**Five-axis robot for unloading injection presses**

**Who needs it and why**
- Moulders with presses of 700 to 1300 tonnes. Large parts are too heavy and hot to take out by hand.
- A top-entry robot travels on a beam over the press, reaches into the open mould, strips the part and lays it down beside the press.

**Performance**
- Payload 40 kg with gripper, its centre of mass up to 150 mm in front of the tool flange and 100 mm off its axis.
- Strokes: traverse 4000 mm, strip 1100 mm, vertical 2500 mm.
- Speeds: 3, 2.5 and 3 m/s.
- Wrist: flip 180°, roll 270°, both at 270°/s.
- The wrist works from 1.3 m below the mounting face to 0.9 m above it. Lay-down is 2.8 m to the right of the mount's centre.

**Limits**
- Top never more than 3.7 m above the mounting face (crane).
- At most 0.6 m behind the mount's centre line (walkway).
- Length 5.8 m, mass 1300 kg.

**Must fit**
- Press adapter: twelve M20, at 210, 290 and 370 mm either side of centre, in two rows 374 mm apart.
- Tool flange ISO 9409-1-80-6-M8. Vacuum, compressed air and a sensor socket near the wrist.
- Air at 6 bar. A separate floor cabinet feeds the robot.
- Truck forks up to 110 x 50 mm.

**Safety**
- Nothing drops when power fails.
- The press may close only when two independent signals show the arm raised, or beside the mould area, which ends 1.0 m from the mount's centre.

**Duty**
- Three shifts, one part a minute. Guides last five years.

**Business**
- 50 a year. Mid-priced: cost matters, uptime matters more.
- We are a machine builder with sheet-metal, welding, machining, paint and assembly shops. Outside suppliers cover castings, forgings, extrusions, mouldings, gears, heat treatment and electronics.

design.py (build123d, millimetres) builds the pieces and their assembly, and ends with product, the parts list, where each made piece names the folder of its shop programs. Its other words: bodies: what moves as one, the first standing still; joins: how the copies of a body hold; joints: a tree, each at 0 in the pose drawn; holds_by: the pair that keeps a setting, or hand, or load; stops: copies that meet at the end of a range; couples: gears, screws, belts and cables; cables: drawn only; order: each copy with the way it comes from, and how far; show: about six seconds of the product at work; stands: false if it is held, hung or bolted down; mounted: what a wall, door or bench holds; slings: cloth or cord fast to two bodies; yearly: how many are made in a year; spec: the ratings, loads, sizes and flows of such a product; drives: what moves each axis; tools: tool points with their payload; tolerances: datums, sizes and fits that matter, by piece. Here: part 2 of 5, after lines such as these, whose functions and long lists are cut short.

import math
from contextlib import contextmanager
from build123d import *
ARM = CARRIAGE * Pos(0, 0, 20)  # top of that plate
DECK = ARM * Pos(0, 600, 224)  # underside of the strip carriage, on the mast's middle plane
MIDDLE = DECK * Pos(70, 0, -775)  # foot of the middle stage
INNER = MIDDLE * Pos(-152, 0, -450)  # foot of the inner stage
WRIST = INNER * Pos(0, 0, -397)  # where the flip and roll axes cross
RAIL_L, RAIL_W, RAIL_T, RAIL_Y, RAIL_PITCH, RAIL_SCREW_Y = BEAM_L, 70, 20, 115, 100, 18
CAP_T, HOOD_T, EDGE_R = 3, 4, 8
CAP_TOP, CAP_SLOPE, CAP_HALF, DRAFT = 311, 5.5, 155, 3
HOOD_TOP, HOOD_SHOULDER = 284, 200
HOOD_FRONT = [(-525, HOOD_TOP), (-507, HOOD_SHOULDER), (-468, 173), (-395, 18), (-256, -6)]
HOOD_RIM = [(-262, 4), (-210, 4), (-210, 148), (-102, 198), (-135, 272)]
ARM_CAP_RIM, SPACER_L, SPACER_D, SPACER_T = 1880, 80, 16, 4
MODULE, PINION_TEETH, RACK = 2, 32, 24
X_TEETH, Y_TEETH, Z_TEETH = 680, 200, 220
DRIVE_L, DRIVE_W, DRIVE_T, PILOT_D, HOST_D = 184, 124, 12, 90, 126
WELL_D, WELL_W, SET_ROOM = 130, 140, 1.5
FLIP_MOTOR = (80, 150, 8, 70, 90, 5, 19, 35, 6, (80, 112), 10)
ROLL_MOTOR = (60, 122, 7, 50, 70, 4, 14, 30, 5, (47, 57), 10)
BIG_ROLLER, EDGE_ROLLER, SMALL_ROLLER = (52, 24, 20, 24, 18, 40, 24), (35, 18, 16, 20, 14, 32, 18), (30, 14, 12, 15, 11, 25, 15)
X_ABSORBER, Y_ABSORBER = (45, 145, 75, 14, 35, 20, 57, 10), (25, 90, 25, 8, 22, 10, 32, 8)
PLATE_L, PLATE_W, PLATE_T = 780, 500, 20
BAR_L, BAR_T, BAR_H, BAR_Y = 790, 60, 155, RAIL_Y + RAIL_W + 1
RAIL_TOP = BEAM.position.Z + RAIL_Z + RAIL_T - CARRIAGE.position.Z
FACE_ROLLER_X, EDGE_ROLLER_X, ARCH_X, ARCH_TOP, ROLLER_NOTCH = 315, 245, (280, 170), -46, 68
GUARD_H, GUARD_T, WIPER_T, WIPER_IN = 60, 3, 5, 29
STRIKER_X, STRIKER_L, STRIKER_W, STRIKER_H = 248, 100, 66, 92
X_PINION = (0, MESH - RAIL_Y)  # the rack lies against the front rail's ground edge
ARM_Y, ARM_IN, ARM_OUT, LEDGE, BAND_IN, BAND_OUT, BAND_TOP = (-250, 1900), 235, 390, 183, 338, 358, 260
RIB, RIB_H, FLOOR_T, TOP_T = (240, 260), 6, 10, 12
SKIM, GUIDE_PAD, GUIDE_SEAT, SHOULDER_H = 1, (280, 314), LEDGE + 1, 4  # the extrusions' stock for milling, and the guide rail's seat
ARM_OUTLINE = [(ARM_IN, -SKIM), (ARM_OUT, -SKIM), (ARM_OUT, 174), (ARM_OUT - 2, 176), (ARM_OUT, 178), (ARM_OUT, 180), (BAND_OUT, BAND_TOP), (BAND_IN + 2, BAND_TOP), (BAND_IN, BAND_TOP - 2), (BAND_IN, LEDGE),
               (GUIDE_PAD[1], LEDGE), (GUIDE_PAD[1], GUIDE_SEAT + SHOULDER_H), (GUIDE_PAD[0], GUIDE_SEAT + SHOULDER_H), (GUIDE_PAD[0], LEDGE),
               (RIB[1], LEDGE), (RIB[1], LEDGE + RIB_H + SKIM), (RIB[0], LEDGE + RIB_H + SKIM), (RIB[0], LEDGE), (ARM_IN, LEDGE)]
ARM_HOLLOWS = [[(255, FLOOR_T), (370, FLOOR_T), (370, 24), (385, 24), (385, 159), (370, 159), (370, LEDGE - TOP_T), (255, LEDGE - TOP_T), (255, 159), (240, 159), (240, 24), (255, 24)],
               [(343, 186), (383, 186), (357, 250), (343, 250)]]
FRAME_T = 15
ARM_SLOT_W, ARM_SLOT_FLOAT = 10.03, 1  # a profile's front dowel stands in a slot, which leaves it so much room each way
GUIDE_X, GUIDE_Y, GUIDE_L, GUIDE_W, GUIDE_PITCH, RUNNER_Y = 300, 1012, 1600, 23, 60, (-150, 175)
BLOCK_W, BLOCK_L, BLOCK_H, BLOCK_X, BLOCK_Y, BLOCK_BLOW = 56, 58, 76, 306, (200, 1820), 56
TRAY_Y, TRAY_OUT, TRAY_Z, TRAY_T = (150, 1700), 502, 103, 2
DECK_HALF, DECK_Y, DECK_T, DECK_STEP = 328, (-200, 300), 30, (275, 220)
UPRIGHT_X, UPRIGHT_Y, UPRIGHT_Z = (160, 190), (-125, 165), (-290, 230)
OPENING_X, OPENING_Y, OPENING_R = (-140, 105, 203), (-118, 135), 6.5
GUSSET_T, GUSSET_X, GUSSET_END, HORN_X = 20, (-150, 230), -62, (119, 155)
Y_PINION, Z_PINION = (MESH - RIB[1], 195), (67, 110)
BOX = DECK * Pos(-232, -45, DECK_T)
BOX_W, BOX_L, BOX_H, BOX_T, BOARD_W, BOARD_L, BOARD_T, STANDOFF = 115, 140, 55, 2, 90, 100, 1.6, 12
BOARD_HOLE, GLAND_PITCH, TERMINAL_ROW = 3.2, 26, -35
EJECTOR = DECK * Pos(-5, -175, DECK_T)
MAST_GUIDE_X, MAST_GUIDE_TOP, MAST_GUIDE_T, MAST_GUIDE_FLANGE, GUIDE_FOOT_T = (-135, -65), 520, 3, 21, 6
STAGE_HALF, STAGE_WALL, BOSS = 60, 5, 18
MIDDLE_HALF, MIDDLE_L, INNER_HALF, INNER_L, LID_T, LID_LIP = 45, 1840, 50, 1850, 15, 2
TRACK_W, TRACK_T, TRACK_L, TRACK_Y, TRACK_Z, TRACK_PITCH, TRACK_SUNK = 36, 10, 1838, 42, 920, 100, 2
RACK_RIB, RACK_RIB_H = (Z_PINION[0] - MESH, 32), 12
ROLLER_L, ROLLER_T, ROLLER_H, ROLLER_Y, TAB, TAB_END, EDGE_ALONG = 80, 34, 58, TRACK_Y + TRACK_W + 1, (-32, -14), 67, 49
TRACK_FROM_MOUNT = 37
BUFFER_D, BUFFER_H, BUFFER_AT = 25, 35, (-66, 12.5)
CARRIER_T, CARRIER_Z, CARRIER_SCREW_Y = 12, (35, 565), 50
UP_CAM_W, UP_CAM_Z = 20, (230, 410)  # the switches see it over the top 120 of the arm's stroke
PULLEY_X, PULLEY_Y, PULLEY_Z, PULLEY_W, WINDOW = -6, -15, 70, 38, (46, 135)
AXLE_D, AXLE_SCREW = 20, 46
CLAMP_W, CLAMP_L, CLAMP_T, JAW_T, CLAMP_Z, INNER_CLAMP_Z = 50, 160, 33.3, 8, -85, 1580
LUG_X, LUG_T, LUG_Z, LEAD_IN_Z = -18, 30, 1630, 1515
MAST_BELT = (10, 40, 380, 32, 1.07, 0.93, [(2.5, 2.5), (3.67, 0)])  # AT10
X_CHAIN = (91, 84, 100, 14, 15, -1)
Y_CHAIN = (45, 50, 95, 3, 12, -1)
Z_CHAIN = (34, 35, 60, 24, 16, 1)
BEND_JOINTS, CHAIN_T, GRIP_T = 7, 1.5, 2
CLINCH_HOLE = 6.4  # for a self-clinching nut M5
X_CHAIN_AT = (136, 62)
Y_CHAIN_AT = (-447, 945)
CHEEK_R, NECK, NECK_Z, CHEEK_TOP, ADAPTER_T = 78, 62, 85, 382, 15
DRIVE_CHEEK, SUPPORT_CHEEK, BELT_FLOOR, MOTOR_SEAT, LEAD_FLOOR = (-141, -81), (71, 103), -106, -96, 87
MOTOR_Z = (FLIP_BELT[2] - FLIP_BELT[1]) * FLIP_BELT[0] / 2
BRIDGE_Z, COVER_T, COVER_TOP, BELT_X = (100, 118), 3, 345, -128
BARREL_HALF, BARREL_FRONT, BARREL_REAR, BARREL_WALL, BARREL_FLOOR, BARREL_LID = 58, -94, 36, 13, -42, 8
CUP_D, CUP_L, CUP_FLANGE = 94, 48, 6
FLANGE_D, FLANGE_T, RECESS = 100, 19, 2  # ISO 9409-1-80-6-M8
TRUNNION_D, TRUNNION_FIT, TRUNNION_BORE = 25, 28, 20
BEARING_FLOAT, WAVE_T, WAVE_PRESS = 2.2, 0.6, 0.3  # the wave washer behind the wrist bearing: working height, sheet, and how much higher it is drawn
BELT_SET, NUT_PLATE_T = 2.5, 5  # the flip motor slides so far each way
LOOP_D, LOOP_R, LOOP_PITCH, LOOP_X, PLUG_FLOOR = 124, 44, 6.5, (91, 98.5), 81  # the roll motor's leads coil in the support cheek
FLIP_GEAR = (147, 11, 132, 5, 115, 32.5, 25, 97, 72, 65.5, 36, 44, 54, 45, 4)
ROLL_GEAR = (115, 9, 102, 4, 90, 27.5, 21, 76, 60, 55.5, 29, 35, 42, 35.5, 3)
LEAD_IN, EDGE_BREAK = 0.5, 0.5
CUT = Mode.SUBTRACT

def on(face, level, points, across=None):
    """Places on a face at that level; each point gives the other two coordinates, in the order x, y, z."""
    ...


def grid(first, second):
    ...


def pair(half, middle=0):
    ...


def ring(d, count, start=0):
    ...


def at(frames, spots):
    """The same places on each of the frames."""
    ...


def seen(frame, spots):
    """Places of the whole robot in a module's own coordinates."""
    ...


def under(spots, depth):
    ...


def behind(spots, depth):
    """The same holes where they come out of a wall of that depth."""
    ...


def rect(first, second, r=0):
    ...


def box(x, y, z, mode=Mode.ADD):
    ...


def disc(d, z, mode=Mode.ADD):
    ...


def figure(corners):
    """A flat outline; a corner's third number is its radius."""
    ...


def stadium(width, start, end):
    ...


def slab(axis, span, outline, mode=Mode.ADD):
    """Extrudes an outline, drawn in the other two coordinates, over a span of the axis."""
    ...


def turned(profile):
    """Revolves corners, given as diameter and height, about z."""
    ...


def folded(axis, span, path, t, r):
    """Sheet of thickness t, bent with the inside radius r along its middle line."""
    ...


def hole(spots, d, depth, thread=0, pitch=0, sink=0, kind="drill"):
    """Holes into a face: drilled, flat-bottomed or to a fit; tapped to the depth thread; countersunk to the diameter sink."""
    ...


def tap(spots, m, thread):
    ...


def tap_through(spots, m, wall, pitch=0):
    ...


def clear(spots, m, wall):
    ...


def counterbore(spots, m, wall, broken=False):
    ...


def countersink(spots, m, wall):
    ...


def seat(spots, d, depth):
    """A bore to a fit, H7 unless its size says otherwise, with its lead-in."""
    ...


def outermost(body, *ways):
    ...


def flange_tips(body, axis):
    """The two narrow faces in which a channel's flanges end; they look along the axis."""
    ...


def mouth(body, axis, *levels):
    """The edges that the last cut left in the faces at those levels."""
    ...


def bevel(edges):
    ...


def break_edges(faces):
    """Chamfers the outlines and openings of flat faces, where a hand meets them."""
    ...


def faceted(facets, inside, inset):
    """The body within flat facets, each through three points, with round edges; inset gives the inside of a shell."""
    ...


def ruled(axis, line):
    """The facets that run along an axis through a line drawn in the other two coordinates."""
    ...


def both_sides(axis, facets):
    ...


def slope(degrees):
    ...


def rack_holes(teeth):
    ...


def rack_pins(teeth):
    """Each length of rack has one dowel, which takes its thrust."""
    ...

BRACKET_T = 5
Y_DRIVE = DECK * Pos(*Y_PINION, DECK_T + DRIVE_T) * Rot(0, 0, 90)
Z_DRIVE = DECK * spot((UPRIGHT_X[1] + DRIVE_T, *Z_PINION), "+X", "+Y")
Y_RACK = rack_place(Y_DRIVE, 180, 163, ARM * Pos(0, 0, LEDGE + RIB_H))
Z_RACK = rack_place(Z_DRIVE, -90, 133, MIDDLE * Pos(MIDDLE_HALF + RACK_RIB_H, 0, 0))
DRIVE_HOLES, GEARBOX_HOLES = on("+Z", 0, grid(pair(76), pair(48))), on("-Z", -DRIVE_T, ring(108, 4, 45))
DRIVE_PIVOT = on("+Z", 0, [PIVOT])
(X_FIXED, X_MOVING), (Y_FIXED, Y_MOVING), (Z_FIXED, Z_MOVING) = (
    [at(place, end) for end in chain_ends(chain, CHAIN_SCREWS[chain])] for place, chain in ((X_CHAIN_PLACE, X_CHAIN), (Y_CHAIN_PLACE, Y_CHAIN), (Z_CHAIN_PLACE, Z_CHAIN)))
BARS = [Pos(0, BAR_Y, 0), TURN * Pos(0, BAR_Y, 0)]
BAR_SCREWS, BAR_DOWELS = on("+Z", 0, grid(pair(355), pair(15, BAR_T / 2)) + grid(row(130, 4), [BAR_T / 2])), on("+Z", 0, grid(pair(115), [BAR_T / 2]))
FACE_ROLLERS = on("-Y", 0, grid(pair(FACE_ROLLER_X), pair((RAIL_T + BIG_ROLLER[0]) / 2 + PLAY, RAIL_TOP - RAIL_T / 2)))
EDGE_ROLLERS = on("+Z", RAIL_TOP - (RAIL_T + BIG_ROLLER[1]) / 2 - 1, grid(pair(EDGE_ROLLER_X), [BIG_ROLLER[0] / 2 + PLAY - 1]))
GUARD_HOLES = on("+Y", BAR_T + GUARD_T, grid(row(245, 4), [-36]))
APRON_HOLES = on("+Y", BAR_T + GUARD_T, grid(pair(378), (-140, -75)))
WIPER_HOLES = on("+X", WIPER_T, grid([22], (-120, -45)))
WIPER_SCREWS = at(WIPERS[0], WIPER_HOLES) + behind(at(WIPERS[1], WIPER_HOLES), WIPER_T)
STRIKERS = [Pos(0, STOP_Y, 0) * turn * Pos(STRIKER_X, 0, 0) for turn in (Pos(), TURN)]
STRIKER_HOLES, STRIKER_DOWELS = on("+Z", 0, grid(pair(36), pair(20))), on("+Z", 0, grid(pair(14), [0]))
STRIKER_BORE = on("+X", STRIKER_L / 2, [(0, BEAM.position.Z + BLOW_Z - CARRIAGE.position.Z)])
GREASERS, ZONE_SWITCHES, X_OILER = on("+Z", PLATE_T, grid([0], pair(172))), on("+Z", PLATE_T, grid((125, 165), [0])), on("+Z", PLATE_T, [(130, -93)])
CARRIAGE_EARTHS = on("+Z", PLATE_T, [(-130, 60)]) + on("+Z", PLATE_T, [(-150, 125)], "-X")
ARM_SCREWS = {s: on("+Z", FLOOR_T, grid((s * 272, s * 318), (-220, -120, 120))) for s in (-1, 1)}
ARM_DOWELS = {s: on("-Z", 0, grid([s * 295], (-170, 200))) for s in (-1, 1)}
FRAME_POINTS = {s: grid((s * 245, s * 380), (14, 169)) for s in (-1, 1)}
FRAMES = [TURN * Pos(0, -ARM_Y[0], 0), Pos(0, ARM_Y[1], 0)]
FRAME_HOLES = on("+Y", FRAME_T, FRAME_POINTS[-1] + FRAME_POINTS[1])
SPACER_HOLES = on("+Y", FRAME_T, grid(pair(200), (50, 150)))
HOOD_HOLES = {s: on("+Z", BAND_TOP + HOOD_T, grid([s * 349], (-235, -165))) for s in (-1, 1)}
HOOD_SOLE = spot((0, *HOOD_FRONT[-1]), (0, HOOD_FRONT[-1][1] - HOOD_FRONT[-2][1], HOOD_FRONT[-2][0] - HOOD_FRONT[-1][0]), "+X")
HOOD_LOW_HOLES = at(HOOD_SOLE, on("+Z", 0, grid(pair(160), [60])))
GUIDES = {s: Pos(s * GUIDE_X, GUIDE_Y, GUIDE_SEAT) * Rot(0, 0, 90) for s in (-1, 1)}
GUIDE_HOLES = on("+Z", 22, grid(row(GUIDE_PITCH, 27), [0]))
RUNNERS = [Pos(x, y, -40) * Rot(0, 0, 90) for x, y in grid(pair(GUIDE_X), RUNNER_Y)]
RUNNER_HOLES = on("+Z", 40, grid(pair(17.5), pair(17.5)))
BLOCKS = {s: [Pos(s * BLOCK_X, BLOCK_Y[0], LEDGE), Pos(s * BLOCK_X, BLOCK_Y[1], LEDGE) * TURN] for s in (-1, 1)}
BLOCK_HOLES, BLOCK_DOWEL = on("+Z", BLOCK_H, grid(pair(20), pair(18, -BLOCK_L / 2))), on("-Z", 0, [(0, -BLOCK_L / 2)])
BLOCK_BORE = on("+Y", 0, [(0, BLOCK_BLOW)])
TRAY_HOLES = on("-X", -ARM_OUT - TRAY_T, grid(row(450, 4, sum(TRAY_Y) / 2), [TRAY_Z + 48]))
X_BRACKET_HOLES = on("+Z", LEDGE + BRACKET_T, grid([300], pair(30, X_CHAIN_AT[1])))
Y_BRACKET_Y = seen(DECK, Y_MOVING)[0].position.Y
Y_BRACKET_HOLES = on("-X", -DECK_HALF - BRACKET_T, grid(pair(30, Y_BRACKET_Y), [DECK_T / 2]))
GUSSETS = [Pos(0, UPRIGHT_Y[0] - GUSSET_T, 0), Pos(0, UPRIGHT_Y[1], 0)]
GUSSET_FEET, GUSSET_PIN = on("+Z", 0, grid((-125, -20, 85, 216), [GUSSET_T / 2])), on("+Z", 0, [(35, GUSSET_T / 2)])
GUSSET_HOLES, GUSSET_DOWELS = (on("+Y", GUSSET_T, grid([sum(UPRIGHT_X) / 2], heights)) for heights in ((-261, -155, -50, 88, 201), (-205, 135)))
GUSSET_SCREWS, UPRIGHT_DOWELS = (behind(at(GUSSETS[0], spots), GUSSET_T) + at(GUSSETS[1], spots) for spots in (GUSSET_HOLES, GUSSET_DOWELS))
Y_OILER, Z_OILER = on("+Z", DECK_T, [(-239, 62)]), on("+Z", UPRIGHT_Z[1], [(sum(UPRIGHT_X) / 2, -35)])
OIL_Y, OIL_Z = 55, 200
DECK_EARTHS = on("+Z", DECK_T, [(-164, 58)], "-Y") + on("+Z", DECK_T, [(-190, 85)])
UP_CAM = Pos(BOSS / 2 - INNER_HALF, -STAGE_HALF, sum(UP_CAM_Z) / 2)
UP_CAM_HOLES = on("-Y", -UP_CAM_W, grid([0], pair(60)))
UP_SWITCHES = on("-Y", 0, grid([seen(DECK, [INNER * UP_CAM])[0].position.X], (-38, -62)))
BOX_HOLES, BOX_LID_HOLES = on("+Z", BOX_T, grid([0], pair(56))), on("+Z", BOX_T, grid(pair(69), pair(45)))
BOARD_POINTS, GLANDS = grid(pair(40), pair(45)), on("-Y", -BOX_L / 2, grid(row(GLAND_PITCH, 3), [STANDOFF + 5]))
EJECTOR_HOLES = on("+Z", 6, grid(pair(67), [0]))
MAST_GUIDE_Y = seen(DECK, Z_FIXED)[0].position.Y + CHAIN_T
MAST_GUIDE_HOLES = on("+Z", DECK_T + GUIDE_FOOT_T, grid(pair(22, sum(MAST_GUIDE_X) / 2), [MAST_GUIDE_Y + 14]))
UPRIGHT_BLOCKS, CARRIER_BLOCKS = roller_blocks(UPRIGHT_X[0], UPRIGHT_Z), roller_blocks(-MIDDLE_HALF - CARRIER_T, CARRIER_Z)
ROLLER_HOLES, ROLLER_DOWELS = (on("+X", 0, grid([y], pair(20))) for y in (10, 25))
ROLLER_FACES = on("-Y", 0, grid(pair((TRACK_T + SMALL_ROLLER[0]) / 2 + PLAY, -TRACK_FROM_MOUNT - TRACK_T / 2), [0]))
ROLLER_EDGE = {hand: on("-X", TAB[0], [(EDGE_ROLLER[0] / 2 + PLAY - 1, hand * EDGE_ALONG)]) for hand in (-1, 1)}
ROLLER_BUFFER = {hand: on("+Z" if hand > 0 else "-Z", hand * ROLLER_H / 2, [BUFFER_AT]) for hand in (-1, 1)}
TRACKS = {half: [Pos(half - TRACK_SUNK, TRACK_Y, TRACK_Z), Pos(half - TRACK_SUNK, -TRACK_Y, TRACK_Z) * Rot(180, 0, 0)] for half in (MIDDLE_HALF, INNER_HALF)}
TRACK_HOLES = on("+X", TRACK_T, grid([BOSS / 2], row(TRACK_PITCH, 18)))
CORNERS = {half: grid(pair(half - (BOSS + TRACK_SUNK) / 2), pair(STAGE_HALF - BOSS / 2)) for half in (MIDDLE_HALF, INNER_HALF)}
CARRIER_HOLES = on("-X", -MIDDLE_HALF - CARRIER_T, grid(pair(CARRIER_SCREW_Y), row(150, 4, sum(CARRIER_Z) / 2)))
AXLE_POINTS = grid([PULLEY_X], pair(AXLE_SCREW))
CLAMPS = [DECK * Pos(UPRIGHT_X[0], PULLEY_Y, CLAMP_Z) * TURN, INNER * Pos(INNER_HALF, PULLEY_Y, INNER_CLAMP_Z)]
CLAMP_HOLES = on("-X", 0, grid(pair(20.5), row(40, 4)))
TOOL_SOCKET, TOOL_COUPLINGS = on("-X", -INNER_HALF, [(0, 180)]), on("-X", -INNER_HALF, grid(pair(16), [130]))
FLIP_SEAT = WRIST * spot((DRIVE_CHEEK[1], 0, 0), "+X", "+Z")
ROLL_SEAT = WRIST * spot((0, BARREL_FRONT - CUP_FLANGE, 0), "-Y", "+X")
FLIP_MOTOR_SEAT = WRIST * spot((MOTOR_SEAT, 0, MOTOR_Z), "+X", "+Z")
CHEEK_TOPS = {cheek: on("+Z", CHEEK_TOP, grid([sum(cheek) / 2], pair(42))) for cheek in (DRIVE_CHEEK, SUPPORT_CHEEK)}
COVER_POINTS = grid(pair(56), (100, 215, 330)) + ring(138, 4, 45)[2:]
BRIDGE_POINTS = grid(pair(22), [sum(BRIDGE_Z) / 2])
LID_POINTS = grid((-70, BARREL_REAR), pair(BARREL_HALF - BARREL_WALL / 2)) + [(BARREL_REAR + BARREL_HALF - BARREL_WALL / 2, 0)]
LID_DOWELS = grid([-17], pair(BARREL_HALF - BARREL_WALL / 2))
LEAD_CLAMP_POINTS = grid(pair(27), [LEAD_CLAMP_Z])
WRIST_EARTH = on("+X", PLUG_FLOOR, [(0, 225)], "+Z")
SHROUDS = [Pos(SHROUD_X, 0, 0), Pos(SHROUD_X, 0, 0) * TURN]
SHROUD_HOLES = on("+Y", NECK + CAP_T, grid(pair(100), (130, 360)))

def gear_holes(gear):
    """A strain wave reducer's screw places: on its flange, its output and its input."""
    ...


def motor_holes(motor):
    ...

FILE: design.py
# ---------------------------------------------------------------- traverse carriage

def make_carriage_plate():
    drive = Pos(*X_PINION, PLATE_T)
    with BuildPart() as plate:
        slab("Z", (0, PLATE_T), rect(pair(PLATE_L / 2), pair(PLATE_W / 2), 3))
        break_edges(outermost(plate, "+Z", "-Z"))
        hole([drive], WELL_D + 2 * SET_ROOM, PLATE_T)
        counterbore(under(at(BARS, BAR_SCREWS) + at(STRIKERS, STRIKER_HOLES), -PLATE_T), 10, PLATE_T)
        seat(under(at(BARS, BAR_DOWELS), -PLATE_T) + behind(at(Pos(0, 0, PLATE_T), ARM_DOWELS[-1] + ARM_DOWELS[1]), 0), 10, PLATE_T)
        seat(under(at(STRIKERS, STRIKER_DOWELS), -PLATE_T), 12, PLATE_T)
        seat(at(drive, DRIVE_PIVOT), 8, PLATE_T)
        tap_through(at(drive, DRIVE_HOLES), 8, PLATE_T)
        tap_through(under(ARM_SCREWS[-1] + ARM_SCREWS[1], FLOOR_T - PLATE_T), 10, PLATE_T)
        tap_through(GREASERS, 20, PLATE_T, 1.5)
        tap_through(ZONE_SWITCHES + X_OILER, 12, PLATE_T, 1)
        tap(CARRIAGE_EARTHS, 5, 11)
    return plate.part


def make_roller_bar():
    """The edge rollers stand on shelves with their studs down, so that key and socket reach them from below on the beam."""
    shelf, wall = EDGE_ROLLERS[0].position.Z, BIG_ROLLER[6]
    arch = [(ARCH_X[0], -2 * BAR_H, 0), (ARCH_X[0], shelf - wall, 11), (ARCH_X[1], shelf - wall, 3), (ARCH_X[1], ARCH_TOP, 11)]
    with BuildPart() as bar:
        box(pair(BAR_L / 2), (0, BAR_T), (-BAR_H, 0))
        slab("Y", (0, BAR_T), arch + [(-x, z, r) for x, z, r in arch[::-1]], CUT)
        for x in pair(EDGE_ROLLER_X):
            slab("Y", (0, BAR_T), rect(pair(ROLLER_NOTCH / 2, x), (shelf, BAR_H), 11), CUT)
        hole(behind(FACE_ROLLERS, BAR_T), 46, BAR_T - wall, kind="flat")  # for a socket of 30
        seat(FACE_ROLLERS + EDGE_ROLLERS, BIG_ROLLER[3], wall)
        tap(BAR_SCREWS, 10, 24)
        seat(BAR_DOWELS, 10, 20)
        tap(under(GUARD_HOLES, GUARD_T), 6, 12)
        tap(under(APRON_HOLES, GUARD_T), 4, 9)
        tap(under(WIPER_SCREWS, WIPER_T), 5, 12)
    return bar.part


def make_guard_strip():
    with BuildPart() as strip:
        box(pair(BAR_L / 2), (BAR_T, BAR_T + GUARD_T), (-GUARD_H, 0))
        break_edges(outermost(strip, "+Y"))
        clear(GUARD_HOLES, 6, GUARD_T)
    return strip.part


def make_roller_cover():
    with BuildPart() as cover:
        slab("Y", (BAR_T, BAR_T + GUARD_T), rect(pair(BAR_L / 2), (-BAR_H, -GUARD_H - 0.5), 2))
        break_edges(outermost(cover, "+Y"))
        countersink(APRON_HOLES, 4, GUARD_T)
    return cover.part


def make_rail_wiper():
    lip = 0.3
    with BuildPart() as wiper:
        slab("X", (0, WIPER_T), rect((-WIPER_IN, BAR_T), (-BAR_H, 0), 2))
        box((0, WIPER_T), (-WIPER_IN, lip - 1), pair(RAIL_T / 2 + lip, RAIL_TOP - RAIL_T / 2), CUT)
        clear(WIPER_HOLES, 5, WIPER_T)
    return wiper.part


def make_striker():
    """It carries a shock absorber, clamped between two nuts."""
    with BuildPart() as block:
        slab("X", pair(STRIKER_L / 2), rect(pair(STRIKER_W / 2), (-STRIKER_H, 0), 3))
        hole(STRIKER_BORE + behind(STRIKER_BORE, STRIKER_L), X_ABSORBER[0] + 0.5, STRIKER_L / 2)
        tap(STRIKER_HOLES, 10, 24)
        seat(STRIKER_DOWELS, 12, 22)
    return block.part


# ---------------------------------------------------------------- strip arm

def arm_flats(side):
    """What is milled off a profile, each as spans of x, y and z that run out past its open sides."""
    start, end, top = *pair(GUIDE_L / 2 + 2, GUIDE_Y), GUIDE_SEAT + SHOULDER_H
    front, rear, pad = ARM_Y[0] - 15, ARM_Y[1] + 15, (GUIDE_PAD[0] - 12, GUIDE_PAD[1] + 12)
    flats = {"sole": ((ARM_IN - 15, ARM_OUT + 15), (front, PLATE_W / 2 + 5), (-SKIM, 0)),
             "front of the ledge": (pad, (front, start), (LEDGE, top)),
             "rear of the ledge": (pad, (end, rear), (LEDGE, top)),
             "rail's seat and shoulder": ((GUIDE_X - GUIDE_W / 2, GUIDE_PAD[1] + 2), (start - 15, end + 15), (GUIDE_SEAT, top)),
             "rack's seat": ((RIB[0] - 4, RIB[1] + 4), (front, rear), (LEDGE + RIB_H, LEDGE + RIB_H + SKIM))}
    return {name: ([side * v for v in x], y, z) for name, (x, y, z) in flats.items()}


def arm_profile(side):
    front, rear = ARM_DOWELS[side]
    with BuildPart() as profile:
        slab("Y", ARM_Y, [(side * x, z) for x, z in ARM_OUTLINE])
        for hollow in ARM_HOLLOWS:
            slab("Y", ARM_Y, [(side * x, z) for x, z in hollow], CUT)
        for spans in arm_flats(side).values():
            box(*spans, CUT)
        seat([rear], 10, FLOOR_T)
        slab("Z", (0, FLOOR_T), stadium(ARM_SLOT_W, *grid([front.position.X], pair(ARM_SLOT_FLOAT, front.position.Y))), CUT)
        clear(ARM_SCREWS[side], 10, FLOOR_T)
        hole(under(ARM_SCREWS[side], FLOOR_T - LEDGE), 18, TOP_T)  # for the key
        tap(on("-Y", ARM_Y[0], FRAME_POINTS[side]) + on("+Y", ARM_Y[1], FRAME_POINTS[side]), 8, 23)
        tap_through(under(at(GUIDES[side], GUIDE_HOLES), 22), 6, TOP_T + GUIDE_SEAT - LEDGE)
        tap_through(under(at(BLOCKS[side], BLOCK_HOLES), BLOCK_H), 8, TOP_T)
        seat(behind(at(BLOCKS[side], BLOCK_DOWEL), 0), 12, TOP_T)
        tap_through(under(HOOD_HOLES[side], HOOD_T), 5, BAND_TOP - ARM_HOLLOWS[1][-1][1])
        if side < 0:
            tap(under(seen(ARM, at(Y_RACK, rack_holes(Y_TEETH))), RACK), 6, 15)
            seat(under(seen(ARM, at(Y_RACK, rack_pins(Y_TEETH))), RACK), 6, 12)
            tap_through(under(TRAY_HOLES, TRAY_T), 5, 5)
        else:
            tap_through(under(X_BRACKET_HOLES, BRACKET_T), 6, TOP_T)
    return profile.part


def make_left_profile():
    return arm_profile(-1)


def make_right_profile():
    return arm_profile(1)


def make_frame_plate():
    with BuildPart() as plate:
        slab("Y", (0, FRAME_T), rect(pair(ARM_OUT - 1), (2, LEDGE - 2), 8))
        clear(FRAME_HOLES, 8, FRAME_T)
        tap_through(SPACER_HOLES, 6, FRAME_T)
    return plate.part


def make_stop_block():
    with BuildPart() as block:
        slab("Z", (0, BLOCK_H), rect(pair(BLOCK_W / 2), (-BLOCK_L, 0), 3))
        clear(BLOCK_HOLES, 8, BLOCK_H)
        seat(BLOCK_DOWEL, 12, 28)
        tap_through(BLOCK_BORE, Y_ABSORBER[0], BLOCK_L, 1.5)
    return block.part


def make_chain_tray():
    t = TRAY_T
    with BuildPart() as tray:
        folded("Y", TRAY_Y, [(t / 2 - TRAY_OUT, TRAY_Z + 30), (t / 2 - TRAY_OUT, TRAY_Z + t / 2), (-ARM_OUT - t / 2, TRAY_Z + t / 2), (-ARM_OUT - t / 2, TRAY_Z + 60)], t, t)
        break_edges(outermost(tray, "+Y", "-Y") + flange_tips(tray, Axis.Z))
        clear(TRAY_HOLES, 5, t)
        hole(under(seen(ARM, Y_FIXED), CHAIN_T), CLINCH_HOLE, t)
    return tray.part


def make_traverse_chain_bracket():
    t, ends = BRACKET_T, under(seen(ARM, X_MOVING), CHAIN_T)
    x, _, z = ends[0].position
    with BuildPart() as bracket:
        folded("Y", pair(X_CHAIN[2] / 2, X_CHAIN_AT[1]), [(320, LEDGE + t / 2), (272, LEDGE + t / 2), (272, z - t / 2), (x - X_CHAIN[0] / 2, z - t / 2)], t, t)
        clear(X_BRACKET_HOLES, 6, t)
        tap_through(ends, 5, t)
    return bracket.part


def hood_body(inset):
    side = lambda y, z: (403 + (y + 100) * slope(2.6), y, z)
    flanks = [[side(0, 0), side(0, 1), side(1, 0)], [side(-265, HOOD_SHOULDER), side(-100, HOOD_SHOULDER), (363, -265, HOOD_TOP)], [(352, -522, HOOD_TOP), side(-280, HOOD_SHOULDER), (390, -390, 18)]]
    shared = both_sides("X", flanks) + ruled("X", [(-20, 0), (-20, HOOD_TOP), HOOD_FRONT[0]]) + ruled("X", HOOD_FRONT[3:])
    with BuildPart() as body:
        for front in (HOOD_FRONT[:3], HOOD_FRONT[2:4]):  # the brow, and the chin under it
            add(faceted(shared + ruled("X", front), (0, -300, 200), inset))
    return body.part


def make_hood():
    with BuildPart() as hood:
        add(hood_body(0))
        add(hood_body(HOOD_T), mode=CUT)
        slab("X", pair(450), [(HOOD_RIM[0][0], -80), *HOOD_RIM, (HOOD_RIM[-1][0], 350), (50, 350), (50, -80)], CUT)
        clear(under(HOOD_HOLES[-1] + HOOD_HOLES[1], -PLATE_T) + HOOD_LOW_HOLES, 5, HOOD_T)
    return hood.part


def make_hood_bracket():
    t, wall = BRACKET_T, ARM_Y[0] - FRAME_T
    near, far = [(HOOD_SOLE * Pos(0, y, -HOOD_T - t / 2)).position for y in (0, 80)]
    knee = near + (far - near) * ((wall - t / 2 - near.Y) / (far.Y - near.Y))
    with BuildPart() as bracket:
        folded("X", pair(220), [(knee.Y, 85), (knee.Y, knee.Z), (far.Y, far.Z)], t, t)
        clear(under(at(Pos(0, 0, PLATE_T) * FRAMES[0], SPACER_HOLES[::2]), -t), 6, t)
        tap_through(under(HOOD_LOW_HOLES, HOOD_T), 5, t)
    return bracket.part


def arm_cap_body(inset):
    nose, lean = FRAME_T + SPACER_L + HOOD_T, slope(DRAFT)
    flank = lambda x, y, z: (x - y * lean, y, z)
    flanks = [[flank(396, 0, 0), flank(396, 0, 1), flank(396, 1, 0)], [flank(396, 0, 182), flank(396, 1, 182), flank(362, 0, 267)], [flank(396, 45, 0), flank(396, 45, 1), (350, nose, 0)]]
    outline = [(-80, 0), (-80, 266 + 80 * lean), (60, 266 - 60 * lean), (nose, 200), (nose, 30), (50, 50 * lean - 8), (0, -8)]
    return faceted(both_sides("X", flanks) + ruled("X", outline), (0, 0, 120), inset)


def make_arm_cap():
    with BuildPart() as cap:
        add(arm_cap_body(0))
        add(arm_cap_body(HOOD_T), mode=CUT)
        split(bisect_by=Plane.XZ.offset(ARM_Y[1] - ARM_CAP_RIM), keep=Keep.BOTTOM)
        clear(under(SPACER_HOLES, -SPACER_L - HOOD_T), 6, HOOD_T)
    return cap.part


def make_cap_spacer():
    with BuildPart() as spacer:
        disc(SPACER_D, (0, SPACER_L))
        disc(SPACER_D - 2 * SPACER_T, (0, SPACER_L), CUT)
    return spacer.part


# ---------------------------------------------------------------- strip carriage

def make_deck():
    (x, y), front, rear = DECK_STEP, *DECK_Y
    side = [(DECK_HALF, front, 5), (DECK_HALF, y, 5), (x, y, 11), (x, rear, 10)]
    (left, neck, right), (near, far) = OPENING_X, OPENING_Y
    wide = (UPRIGHT_Y[0] - GUSSET_T - 0.5, UPRIGHT_Y[1] + GUSSET_T + 0.5)
    opening = [(left, near), (neck, near), (neck, wide[0]), (right, wide[0]), (right, wide[1]), (neck, wide[1]), (neck, far), (left, far)]
    top = lambda spots: on("+Z", DECK_T, [tuple(s.position)[:2] for s in spots])
    with BuildPart() as deck:
        slab("Z", (0, DECK_T), side + [(-u, v, r) for u, v, r in side[::-1]])
        slab("Z", (0, DECK_T), [(*corner, OPENING_R) for corner in opening], CUT)
        break_edges(outermost(deck, "+Z", "-Z"))
        hole([Pos(*Y_PINION, DECK_T)], HOST_D, DECK_T)
        counterbore(top(at(RUNNERS, RUNNER_HOLES)), 6, DECK_T, broken=True)
        clear(top(at(GUSSETS, GUSSET_FEET)), 10, DECK_T)
        seat(top(at(GUSSETS, GUSSET_PIN)), 10, DECK_T)
        tap_through(top(seen(DECK, at(Y_DRIVE, DRIVE_HOLES))), 8, DECK_T)
        seat(top(seen(DECK, at(Y_DRIVE, DRIVE_PIVOT))), 8, DECK_T)
        tap(top(MAST_GUIDE_HOLES), 6, 16)
        tap(top(seen(DECK, at(BOX, BOX_HOLES + BOX_LID_HOLES) + at(EJECTOR, EJECTOR_HOLES))) + DECK_EARTHS, 5, 13)
        tap_through(Y_OILER, 12, DECK_T, 1)
        tap(under(Y_BRACKET_HOLES, BRACKET_T), 6, 14)
    return deck.part


def make_upright():
    t, blocks = UPRIGHT_X[1] - UPRIGHT_X[0], UPRIGHT_BLOCKS[1] + UPRIGHT_BLOCKS[-1]
    outside = lambda spots: on("+X", UPRIGHT_X[1], [tuple(s.position)[1:] for s in spots])
    with BuildPart() as plate:
        slab("X", UPRIGHT_X, rect(UPRIGHT_Y, UPRIGHT_Z, 3))
        break_edges(outermost(plate, "+X", "-X"))
        hole(on("+X", UPRIGHT_X[1], [Z_PINION]), HOST_D, t)
        counterbore(outside(at(blocks, ROLLER_HOLES)), 8, t, broken=True)
        seat(outside(at(blocks, ROLLER_DOWELS) + seen(DECK, at(Z_DRIVE, DRIVE_PIVOT))), 8, t)
        clear(outside(seen(DECK, at(CLAMPS[0], CLAMP_HOLES))), 5, t)
        tap_through(outside(seen(DECK, at(Z_DRIVE, DRIVE_HOLES))), 8, t)
        tap(under(GUSSET_SCREWS, GUSSET_T), 10, 23)
        seat(under(UPRIGHT_DOWELS, GUSSET_T), 12, 20)
        hole(Z_OILER, 12, UPRIGHT_Z[1] - OIL_Z + 4, 13, 1)  # the oil goes down here, and by a tube to the pinion
        hole(on("+X", UPRIGHT_X[1], [(Z_OILER[0].position.Y, OIL_Z)]), 4.2, t / 2)
        hole(on("+X", UPRIGHT_X[1], [(OIL_Y, OIL_Z)]), 5, t)
    return plate.part


def make_gusset():
    """It hangs under the deck and braces the upright from end to end; its horn rises through the deck's opening."""
    (left, right), (back, front), (low, high) = GUSSET_X, UPRIGHT_X, UPRIGHT_Z
    outline = [(left, 0, 3), (left, GUSSET_END, 10), (back, low, 10), (front, low, 10), (right, GUSSET_END, 10), (right, 0, 3),
               (front, 0, OPENING_R), (front, high, 3), (HORN_X[1], high, 10), (HORN_X[0], 0, OPENING_R)]
    with BuildPart() as gusset:
        slab("Y", (0, GUSSET_T), outline)
        break_edges(outermost(gusset, "+Y", "-Y"))
        clear(GUSSET_HOLES, 10, GUSSET_T)
        seat(GUSSET_DOWELS, 12, GUSSET_T)
        tap(GUSSET_FEET, 10, 23)
        seat(GUSSET_PIN, 10, 22)
        tap_through(UP_SWITCHES, 12, GUSSET_T, 1)
    return gusset.part


def roller_block(hand):
    half, wall = ROLLER_H / 2, SMALL_ROLLER[6]
    outline = [(0, -half), (0, half), (TAB[1], half, 4.5), (TAB[1], TAB_END, 2), (TAB[0], TAB_END, 2), (TAB[0], half, 4.5), (-ROLLER_L, half, 1), (-ROLLER_L, -half, 4)]
    with BuildPart() as block:
        slab("Y", (0, ROLLER_T), [(c[0], hand * c[1], *c[2:]) for c in outline])
        hole(behind(ROLLER_FACES, ROLLER_T), 28, ROLLER_T - wall, kind="flat")  # for a socket of 18
        seat(ROLLER_FACES, SMALL_ROLLER[3], wall)
        seat(ROLLER_EDGE[hand], EDGE_ROLLER[3], EDGE_ROLLER[6])
        tap(ROLLER_HOLES, 8, 17)
        seat(ROLLER_DOWELS, 8, 16)
        tap(ROLLER_BUFFER[hand], 6, 12)
    return block.part


def make_right_roller_block():
    return roller_block(1)


def make_left_roller_block():
    return roller_block(-1)


def make_strip_chain_bracket():
    t, ends = BRACKET_T, under(seen(DECK, Y_MOVING), CHAIN_T)
    z = ends[0].position.Z - t / 2
    with BuildPart() as bracket:
        folded("Y", pair(45, Y_BRACKET_Y), [(-DECK_HALF - t / 2, 1), (-DECK_HALF - t / 2, z), (Y_CHAIN_AT[0] - Y_CHAIN[2] / 2, z)], t, t)
        countersink(Y_BRACKET_HOLES, 6, t)
        tap_through(ends, 5, t)
    return bracket.part


def make_mast_chain_guide():
    t, y = MAST_GUIDE_T, MAST_GUIDE_Y
    left, right = MAST_GUIDE_X[0] + t / 2, MAST_GUIDE_X[1] - t / 2
    with BuildPart() as guide:
        folded("Z", (DECK_T + GUIDE_FOOT_T, MAST_GUIDE_TOP), [(left, y + MAST_GUIDE_FLANGE), (left, y + t / 2), (right, y + t / 2), (right, y + MAST_GUIDE_FLANGE)], t, t)
        break_edges(outermost(guide, "+Z") + flange_tips(guide, Axis.Y))
        hole(under(seen(DECK, Z_FIXED), CHAIN_T), CLINCH_HOLE, t)
    return guide.part


def make_guide_foot():
    with BuildPart() as foot:
        slab("Z", (DECK_T, DECK_T + GUIDE_FOOT_T), rect((MAST_GUIDE_X[0] - 4, MAST_GUIDE_X[1] + 4), (MAST_GUIDE_Y - 4, MAST_GUIDE_Y + MAST_GUIDE_FLANGE + 4), 3))
        clear(MAST_GUIDE_HOLES, 6, GUIDE_FOOT_T)
    return foot.part


def make_box_base():
    t, y = BOX_T, (BOX_L - BOX_T) / 2
    with BuildPart() as base:
        folded("X", pair(BOX_W / 2), [(-y, BOX_H - t), (-y, t / 2), (y, t / 2), (y, BOX_H - t)], t, t)
        clear(BOX_HOLES, 5, t)
        hole(on("+Z", t, BOARD_POINTS), 4.2, t)  # for press-in standoffs M3
        hole(GLANDS, 12.5, t)  # for glands M12
    return base.part


def make_box_lid():
    t = BOX_T
    x, z = (BOX_W + t) / 2 + 0.5, BOX_H + t / 2
    with BuildPart() as lid:
        folded("Y", pair(BOX_L / 2), [(-76, t / 2), (-x, t / 2), (-x, z), (x, z), (x, t / 2), (76, t / 2)], t, t)
        clear(BOX_LID_HOLES, 5, t)
    return lid.part


def make_io_board():
    with BuildPart() as board:
        box(pair(BOARD_W / 2), pair(BOARD_L / 2), (0, BOARD_T))
        hole(on("+Z", BOARD_T, BOARD_POINTS), BOARD_HOLE, BOARD_T)
    return board.part


# ---------------------------------------------------------------- telescope

def stage_outline(half):
    x, y, c = half, STAGE_HALF, 1
    rib = [(x, RACK_RIB[0]), (x + RACK_RIB_H + SKIM, RACK_RIB[0]), (x + RACK_RIB_H + SKIM, RACK_RIB[1]), (x, RACK_RIB[1])] if half == MIDDLE_HALF else []
    groove = lambda s: [(s * (half - BOSS / 2 + u), s * (y - v)) for u, v in ((2, 0), (0, 1.5), (-2, 0))]
    return [(x, -y), *rib, (x, y), *groove(1), (c - x, y), (-x, y - c), (-x, c - y), (c - x, -y), *groove(-1)]


def stage_hollow(half):
    quarter = [(half - STAGE_WALL, STAGE_HALF - BOSS), (half - BOSS, STAGE_HALF - BOSS), (half - BOSS, STAGE_HALF - STAGE_WALL)]
    upper = quarter + [(-x, y) for x, y in quarter[::-1]]
    return upper + [(-x, -y) for x, y in upper]


def stage_flats(half, length):
    """What is milled off a stage, each as spans of x, y and z that run out past its open sides."""
    along, rib = (-15, length + 15), half + RACK_RIB_H
    flats = {f"{name} track's seat and shoulder": ((half - TRACK_SUNK, half), (s * TRACK_Y, s * (STAGE_HALF + 6)), along) for name, s in (("front", -1), ("rear", 1))}
    return flats | ({"rack's seat": ((rib, rib + SKIM), (RACK_RIB[0] - 3, RACK_RIB[1] + 3), along)} if half == MIDDLE_HALF else {})


def stage(half, length):
    """What the two stages share: the section, with seats and threads for the tracks, and threads in both ends."""
    slab("Z", (0, length), stage_outline(half))
    slab("Z", (0, length), stage_hollow(half), CUT)
    for spans in stage_flats(half, length).values():
        box(*spans, CUT)
    tap_through(under(at(TRACKS[half], TRACK_HOLES), TRACK_T), 6, BOSS - TRACK_SUNK)
    tap(on("-Z", 0, CORNERS[half]) + on("+Z", length, CORNERS[half]), 8, 23)


def make_middle_stage():
    with BuildPart() as tube:
        stage(MIDDLE_HALF, MIDDLE_L)
        for end, inward in ((0, 1), (MIDDLE_L, -1)):  # each pulley drops in from its end
            slab("X", pair(MIDDLE_HALF), rect(pair(WINDOW[0] / 2, PULLEY_Y), pair(WINDOW[1], end), 9), CUT)
            bevel(edge for edge in mouth(tube, Axis.X, *pair(MIDDLE_HALF)) if abs(edge.center().Z - end) > EDGE_BREAK)
            slab("Y", pair(STAGE_HALF), stadium(AXLE_D, (PULLEY_X, end), (PULLEY_X, end + inward * (PULLEY_Z + 5))), CUT)
            bevel(edge for edge in mouth(tube, Axis.Y, *pair(STAGE_HALF)) if abs(edge.center().Z - end) > EDGE_BREAK)
        tap_through(under(CARRIER_HOLES, CARRIER_T), 8, BOSS)
        tap_through(under(seen(MIDDLE, at(Z_RACK, rack_holes(Z_TEETH))), RACK), 6, RACK_RIB_H + STAGE_WALL)
        seat(under(seen(MIDDLE, at(Z_RACK, rack_pins(Z_TEETH))), RACK), 6, RACK_RIB_H + STAGE_WALL)
    return tube.part


def make_inner_stage():
    clamp = seen(INNER, at(CLAMPS[1], CLAMP_HOLES))
    with BuildPart() as tube:
        stage(INNER_HALF, INNER_L)
        slab("Y", (STAGE_HALF - STAGE_WALL, STAGE_HALF), rect(pair(30), pair(24, LEAD_IN_Z), 11), CUT)  # the leads come in here
        bevel(mouth(tube, Axis.Y, STAGE_HALF))
        clear(behind(clamp, 0), 5, STAGE_WALL)
        hole(under(clamp, -2 * INNER_HALF), 10, STAGE_WALL, sink=10 + 2 * EDGE_BREAK)  # for the key
        tap_through(under(seen(INNER, Z_MOVING), CHAIN_T + LUG_T), 5, STAGE_WALL)
        tap_through(TOOL_SOCKET + TOOL_COUPLINGS, 16, STAGE_WALL, 1.5)
        tap_through(under(at(UP_CAM, UP_CAM_HOLES), UP_CAM_W), 6, BOSS)
    return tube.part


def make_height_cam():
    """It rides on the stage that carries the wrist, so the switches lose it if the belt lets go."""
    with BuildPart() as bar:
        box(pair(UP_CAM_W / 2), (-UP_CAM_W, 0), pair((UP_CAM_Z[1] - UP_CAM_Z[0]) / 2))
        countersink(UP_CAM_HOLES, 6, UP_CAM_W)
    return bar.part

def make_mast_track():
    with BuildPart() as track:
        box((0, TRACK_T), (0, TRACK_W), pair(TRACK_L / 2))
        break_edges(outermost(track, "+Z", "-Z"))
        countersink(TRACK_HOLES, 6, TRACK_T)
    return track.part


def ear(half, first, second, r):
    """The corners of a lid that reach out, between edge roller and chain, to the buffer on a roller block; first and second are the y of its roots."""
    x, y = half - TRACK_SUNK + TRACK_T + TRACK_FROM_MOUNT + BUFFER_AT[0], ROLLER_Y + BUFFER_AT[1]
    (left, right), tip = pair(BUFFER_D / 2 + 1, x), y + BUFFER_D / 2 + 1
    return [(right, first, r), (right, tip, 6), (left, tip, 6), (left, second, 11)]


def stage_lid(half, out="+Z"):
    x, y = half + LID_LIP, STAGE_HALF + LID_LIP
    with BuildPart() as lid:
        slab("Z", (0, LID_T), [(-x, -y, 2), (x, -y, 2), (x, ROLLER_Y - 3, 3), *ear(half, ROLLER_Y - 3, y, 3), (-x, y, 2)])
        countersink(on(out, LID_T * (out == "+Z"), CORNERS[half] + (AXLE_POINTS if half == MIDDLE_HALF else [])), 8, LID_T)
    return lid.part


def make_middle_lid():
    return stage_lid(MIDDLE_HALF)


def make_middle_sole():
    return stage_lid(MIDDLE_HALF, "-Z")


def make_inner_lid():
    return stage_lid(INNER_HALF)


def make_roller_carrier():
    x = (-MIDDLE_HALF - CARRIER_T, -MIDDLE_HALF)
    with BuildPart() as plate:
        slab("X", x, rect(pair(ROLLER_Y + ROLLER_T), CARRIER_Z, 3))
        slab("X", x, rect(pair(WINDOW[0] / 2, PULLEY_Y), pair(WINDOW[1]), 11), CUT)
        break_edges(outermost(plate, "+X", "-X"))
        countersink(CARRIER_HOLES, 8, CARRIER_T)
        clear(behind(at(CARRIER_BLOCKS[1] + CARRIER_BLOCKS[-1], ROLLER_HOLES), 0), 8, CARRIER_T)
        seat(under(at(CARRIER_BLOCKS[1] + CARRIER_BLOCKS[-1], ROLLER_DOWELS), -CARRIER_T), 8, CARRIER_T)
    return plate.part


AXLE_ENDS, AXLE_COLLAR, AXLE_GROOVE = pair(STAGE_HALF, -PULLEY_Y), (-PULLEY_W / 2 - 5, -PULLEY_W / 2), (PULLEY_W / 2, PULLEY_W / 2 + 1.3)
AXLE_PROFILE = [(AXLE_D - 1.1, AXLE_ENDS[0]), (AXLE_D - 0.1, AXLE_ENDS[0] + LEAD_IN), (AXLE_D - 0.1, AXLE_COLLAR[0]), (26, AXLE_COLLAR[0]), (26, AXLE_COLLAR[1]),
                (AXLE_D + 0.01, AXLE_COLLAR[1]), (AXLE_D + 0.01, AXLE_GROOVE[0]),  # k5 for two bearings 6204
                (19, AXLE_GROOVE[0]), (19, AXLE_GROOVE[1]),  # groove for a circlip DIN 471
                (AXLE_D - 0.1, AXLE_GROOVE[1]), (AXLE_D - 0.1, AXLE_ENDS[1] - LEAD_IN), (AXLE_D - 1.1, AXLE_ENDS[1])]


def make_pulley_axle():
    with BuildPart() as axle:
        turned([(0, AXLE_ENDS[0]), *AXLE_PROFILE, (0, AXLE_ENDS[1])])
        tap_through(on("+X", AXLE_D / 2, grid([0], pair(AXLE_SCREW, -PULLEY_Y))), 8, AXLE_D)
    return axle.part


def make_belt_block():
    back = MAST_BELT[4] + MAST_BELT[5]
    with BuildPart() as block:
        slab("X", (0, CLAMP_T), rect(pair(CLAMP_W / 2), pair(CLAMP_L / 2), 3))
        box((CLAMP_T - back, CLAMP_T), pair(MAST_BELT[3] / 2 + 0.25), pair(CLAMP_L / 2), CUT)
        clear(behind(CLAMP_HOLES, CLAMP_T), 5, CLAMP_T)
    return block.part


def make_chain_lug():
    with BuildPart() as lug:
        slab("Y", (STAGE_HALF, STAGE_HALF + LUG_T), rect(pair(Z_CHAIN[2] / 2, LUG_X), (LUG_Z - Z_CHAIN[0], LUG_Z), 3))
        clear(under(seen(INNER, Z_MOVING), CHAIN_T), 5, LUG_T)
    return lug.part


# ---------------------------------------------------------------- wrist

def make_wrist_adapter():
    z = (CHEEK_TOP, CHEEK_TOP + ADAPTER_T)
    left, right = DRIVE_CHEEK[0], SUPPORT_CHEEK[1]
    with BuildPart() as plate:
        slab("Z", z, [(left, -NECK, 3), (right, -NECK, 3), (right, NECK, 3), *ear(INNER_HALF, NECK, NECK, 11), (left, NECK, 3)])
        hole([Pos(0, 0, z[1])], 60, ADAPTER_T)
        clear(on("+Z", z[1], CORNERS[INNER_HALF]) + under(CHEEK_TOPS[DRIVE_CHEEK] + CHEEK_TOPS[SUPPORT_CHEEK], -ADAPTER_T), 8, ADAPTER_T)
    return plate.part


def cheek_outline(top):
    with BuildSketch() as sketch:
        side = [(CHEEK_R, 0), (CHEEK_R, 25, 60), (NECK, NECK_Z, 20), (NECK, top, 3)]
        add(figure(side + [(-c[0], *c[1:]) for c in side[::-1]]))
        Circle(CHEEK_R)
    return sketch.sketch


def cheek(body, span, outside):
    """What the two cheeks share: the outline, with threads for adapter, cover and shroud."""
    slab("X", span, cheek_outline(CHEEK_TOP))
    break_edges(outermost(body, "+X", "-X"))
    tap(CHEEK_TOPS[span], 8, 23)
    tap(on(outside, span[outside == "+X"], COVER_POINTS), 4, 9)
    tap([s for s in under(at(SHROUDS, SHROUD_HOLES), CAP_T) if span[0] < s.position.X < span[1]], 5, 7)


def make_drive_cheek():
    left, right = DRIVE_CHEEK
    with BuildPart() as part:
        cheek(part, DRIVE_CHEEK, "-X")
        slab("X", (left, BELT_FLOOR), stadium(100, (0, 0), (0, MOTOR_Z)), CUT)
        slab("X", (left, BELT_FLOOR), rect(pair(46), pair(46, MOTOR_Z), 11), CUT)
        slab("X", (left, BELT_FLOOR), rect(pair(42), (MOTOR_Z + 58, 320), 11), CUT)  # for lightness
        slab("X", (MOTOR_SEAT, right), rect(pair(46), pair(46, MOTOR_Z), 11), CUT)
        slab("X", (BELT_FLOOR, MOTOR_SEAT), stadium(FLIP_MOTOR[3], *grid([0], pair(BELT_SET, MOTOR_Z))), CUT)  # the motor slides here to tighten the belt
        seat(on("+X", right, [(0, 0)]), FLIP_GEAR[4], right - left)
        tap(under(seen(WRIST, at(FLIP_SEAT, gear_holes(FLIP_GEAR)[0])), FLIP_GEAR[1]), FLIP_GEAR[3], 12)
        hole(under(seen(WRIST, at(FLIP_MOTOR_SEAT, motor_holes(FLIP_MOTOR))), FLIP_MOTOR[2]), FLIP_MOTOR[5] + 2 * BELT_SET, MOTOR_SEAT - BELT_FLOOR)
        clear(on("+X", right, BRIDGE_POINTS), 8, right - BELT_FLOOR)
    return part.part


def make_nut_plate():
    """The flip motor's screws go into it through the cheek's wide holes."""
    with BuildPart() as plate:
        slab("Z", (0, NUT_PLATE_T), rect(pair(FLIP_MOTOR[0] / 2), pair(FLIP_MOTOR[0] / 2), 8))
        hole([Pos(0, 0, NUT_PLATE_T)], 44, NUT_PLATE_T)
        tap_through(on("-Z", 0, ring(FLIP_MOTOR[4], 4, 45)), FLIP_MOTOR[5], NUT_PLATE_T)
    return plate.part


def make_support_cheek():
    left, right = SUPPORT_CHEEK
    with BuildSketch() as pocket:
        add(stadium(70, (0, 0), (0, 295)))
        Circle(LOOP_D / 2)
        fillet(pocket.vertices().sort_by(Axis.Y).filter_by_position(Axis.Y, 20, LOOP_D / 2), 20)
    with BuildPart() as part:
        cheek(part, SUPPORT_CHEEK, "+X")
        slab("X", (LEAD_FLOOR, right), pocket.sketch, CUT)
        slab("X", (PLUG_FLOOR, LEAD_FLOOR), stadium(70, (0, 160), (0, 295)), CUT)
        slab("X", (left, PLUG_FLOOR), stadium(40, (0, 280), (0, 305)), CUT)  # the roll motor's cables cross here
        seat(on("-X", left, [(0, 0)]), 47, 12 + BEARING_FLOAT)  # H7: the outer ring of a bearing 6005 floats in it
        hole(on("-X", left, [(0, 0)]), 41, LEAD_FLOOR - left)
        clear(on("-X", left, BRIDGE_POINTS), 8, LEAD_FLOOR - left)
        tap_through(on("+X", PLUG_FLOOR, LEAD_CLAMP_POINTS), 4, PLUG_FLOOR - left)
        tap_through(WRIST_EARTH, 5, PLUG_FLOOR - left)
    return part.part


def make_cheek_cover():
    with BuildPart() as cover:
        slab("X", (0, COVER_T), cheek_outline(COVER_TOP))
        break_edges(outermost(cover, "+X"))
        countersink(on("+X", COVER_T, COVER_POINTS), 4, COVER_T)
    return cover.part


def make_wrist_bridge():
    with BuildPart() as bridge:
        slab("Z", BRIDGE_Z, rect((DRIVE_CHEEK[1], SUPPORT_CHEEK[0]), pair(NECK - 1), 2))
        tap(on("-X", DRIVE_CHEEK[1], BRIDGE_POINTS) + on("+X", SUPPORT_CHEEK[0], BRIDGE_POINTS), 8, 17)
    return bridge.part


def barrel_outline(front, inset, r):
    half = BARREL_HALF - inset
    with BuildSketch() as sketch:
        add(figure([(front, -half, r), (BARREL_REAR, -half), (BARREL_REAR, half), (front, half, r)]))
        with Locations((BARREL_REAR, 0)):
            Circle(half)
    return sketch.sketch


def make_wrist_barrel():
    left, front = on("-X", -BARREL_HALF, [(0, 0)]), on("-Y", BARREL_FRONT, [(0, 0)])
    with BuildPart() as barrel:
        slab("X", pair(BARREL_HALF), barrel_outline(BARREL_FRONT, 0, 2))
        slab("X", (BARREL_FLOOR, BARREL_HALF), barrel_outline(-56, BARREL_WALL, 11), CUT)
        seat(left, FLIP_GEAR[7], RECESS)
        hole(left, FLIP_GEAR[11] + 6, BARREL_HALF + BARREL_FLOOR)
        clear(behind(seen(WRIST, at(FLIP_SEAT, gear_holes(FLIP_GEAR)[1])), 0), 5, BARREL_HALF + BARREL_FLOOR - RECESS)
        seat(front, CUP_D, CUP_L - CUP_FLANGE + 1)
        tap(under(seen(WRIST, at(ROLL_SEAT, gear_holes(ROLL_GEAR)[0])), ROLL_GEAR[1] + CUP_FLANGE), ROLL_GEAR[3], 12)
        tap(on("+X", BARREL_HALF, LID_POINTS), 5, 11)
        seat(on("+X", BARREL_HALF, LID_DOWELS), 6, 12)
    return barrel.part


def make_barrel_lid():
    with BuildPart() as lid:
        slab("X", (0, BARREL_LID), barrel_outline(BARREL_FRONT, 0, 2))
        seat(on("+X", BARREL_LID, [(0, 0)]), TRUNNION_FIT, BARREL_LID)
        countersink(on("+X", BARREL_LID, LID_POINTS), 5, BARREL_LID)
        seat(on("+X", BARREL_LID, LID_DOWELS), 6, BARREL_LID)  # two dowels keep the trunnion on the reducer's axis
    return lid.part


COLLAR_L = SUPPORT_CHEEK[0] - BARREL_HALF - BARREL_LID
TRUNNION_PROFILE = [(TRUNNION_FIT - 1, -BARREL_LID), (TRUNNION_FIT + 0.07, LEAD_IN - BARREL_LID), (TRUNNION_FIT + 0.07, 0), (31.5, 0), (31.5, COLLAR_L),
                    (TRUNNION_D + 0.01, COLLAR_L), (TRUNNION_D + 0.01, COLLAR_L + 12 - LEAD_IN), (TRUNNION_D - 1, COLLAR_L + 12)]  # k5 for a bearing 6005


def make_trunnion():
    with BuildPart() as trunnion:
        turned([(0, -BARREL_LID), *TRUNNION_PROFILE, (0, COLLAR_L + 12)])
        hole([Pos(0, 0, COLLAR_L + 12)], TRUNNION_BORE, BARREL_LID + COLLAR_L + 12, sink=TRUNNION_BORE + 2 * LEAD_IN)
    return trunnion.part


INPUT_END, HUB_T, HUB_KEYWAY = ROLL_GEAR[6] + 1 - ROLL_GEAR[9], 7, ROLL_MOTOR[6] / 2 + 2.3
CUP_PROFILE = [(CUP_D - 1, -CUP_L), (CUP_D - 0.04, LEAD_IN - CUP_L), (CUP_D - 0.04, -CUP_FLANGE), (ROLL_GEAR[0], -CUP_FLANGE), (ROLL_GEAR[0], 0)]
HUB_PROFILE = [(44, INPUT_END - HUB_T), (44, INPUT_END), (ROLL_GEAR[10] - 0.04, INPUT_END), (ROLL_GEAR[10] - 0.04, -18 - LEAD_IN), (ROLL_GEAR[10] - 1, -18)]
HUB_SET_SCREW = on("+X", 22, [(0, INPUT_END - HUB_T / 2)])
FLANGE_PROFILE = [(FLANGE_D, -RECESS), (FLANGE_D, FLANGE_T - 1), (FLANGE_D - 2, FLANGE_T)]


def make_motor_cup():
    with BuildPart() as cup:
        turned([(0, -CUP_L), *CUP_PROFILE, (0, 0)])
        seat([Pos()], ROLL_GEAR[4], ROLL_GEAR[5] + 1)
        seat(on("-Z", -CUP_L, [(0, 0)]), ROLL_MOTOR[3], CUP_L - ROLL_GEAR[5] - 1)
        clear(under(gear_holes(ROLL_GEAR)[0], ROLL_GEAR[1]), ROLL_GEAR[3], CUP_FLANGE)
        tap(on("-Z", -CUP_L, ring(ROLL_MOTOR[4], 4, 45)), ROLL_MOTOR[5], 11)
        hole(under(HUB_SET_SCREW, 22 - CUP_D / 2), 8, 24)  # for the hub's set screw
    return cup.part
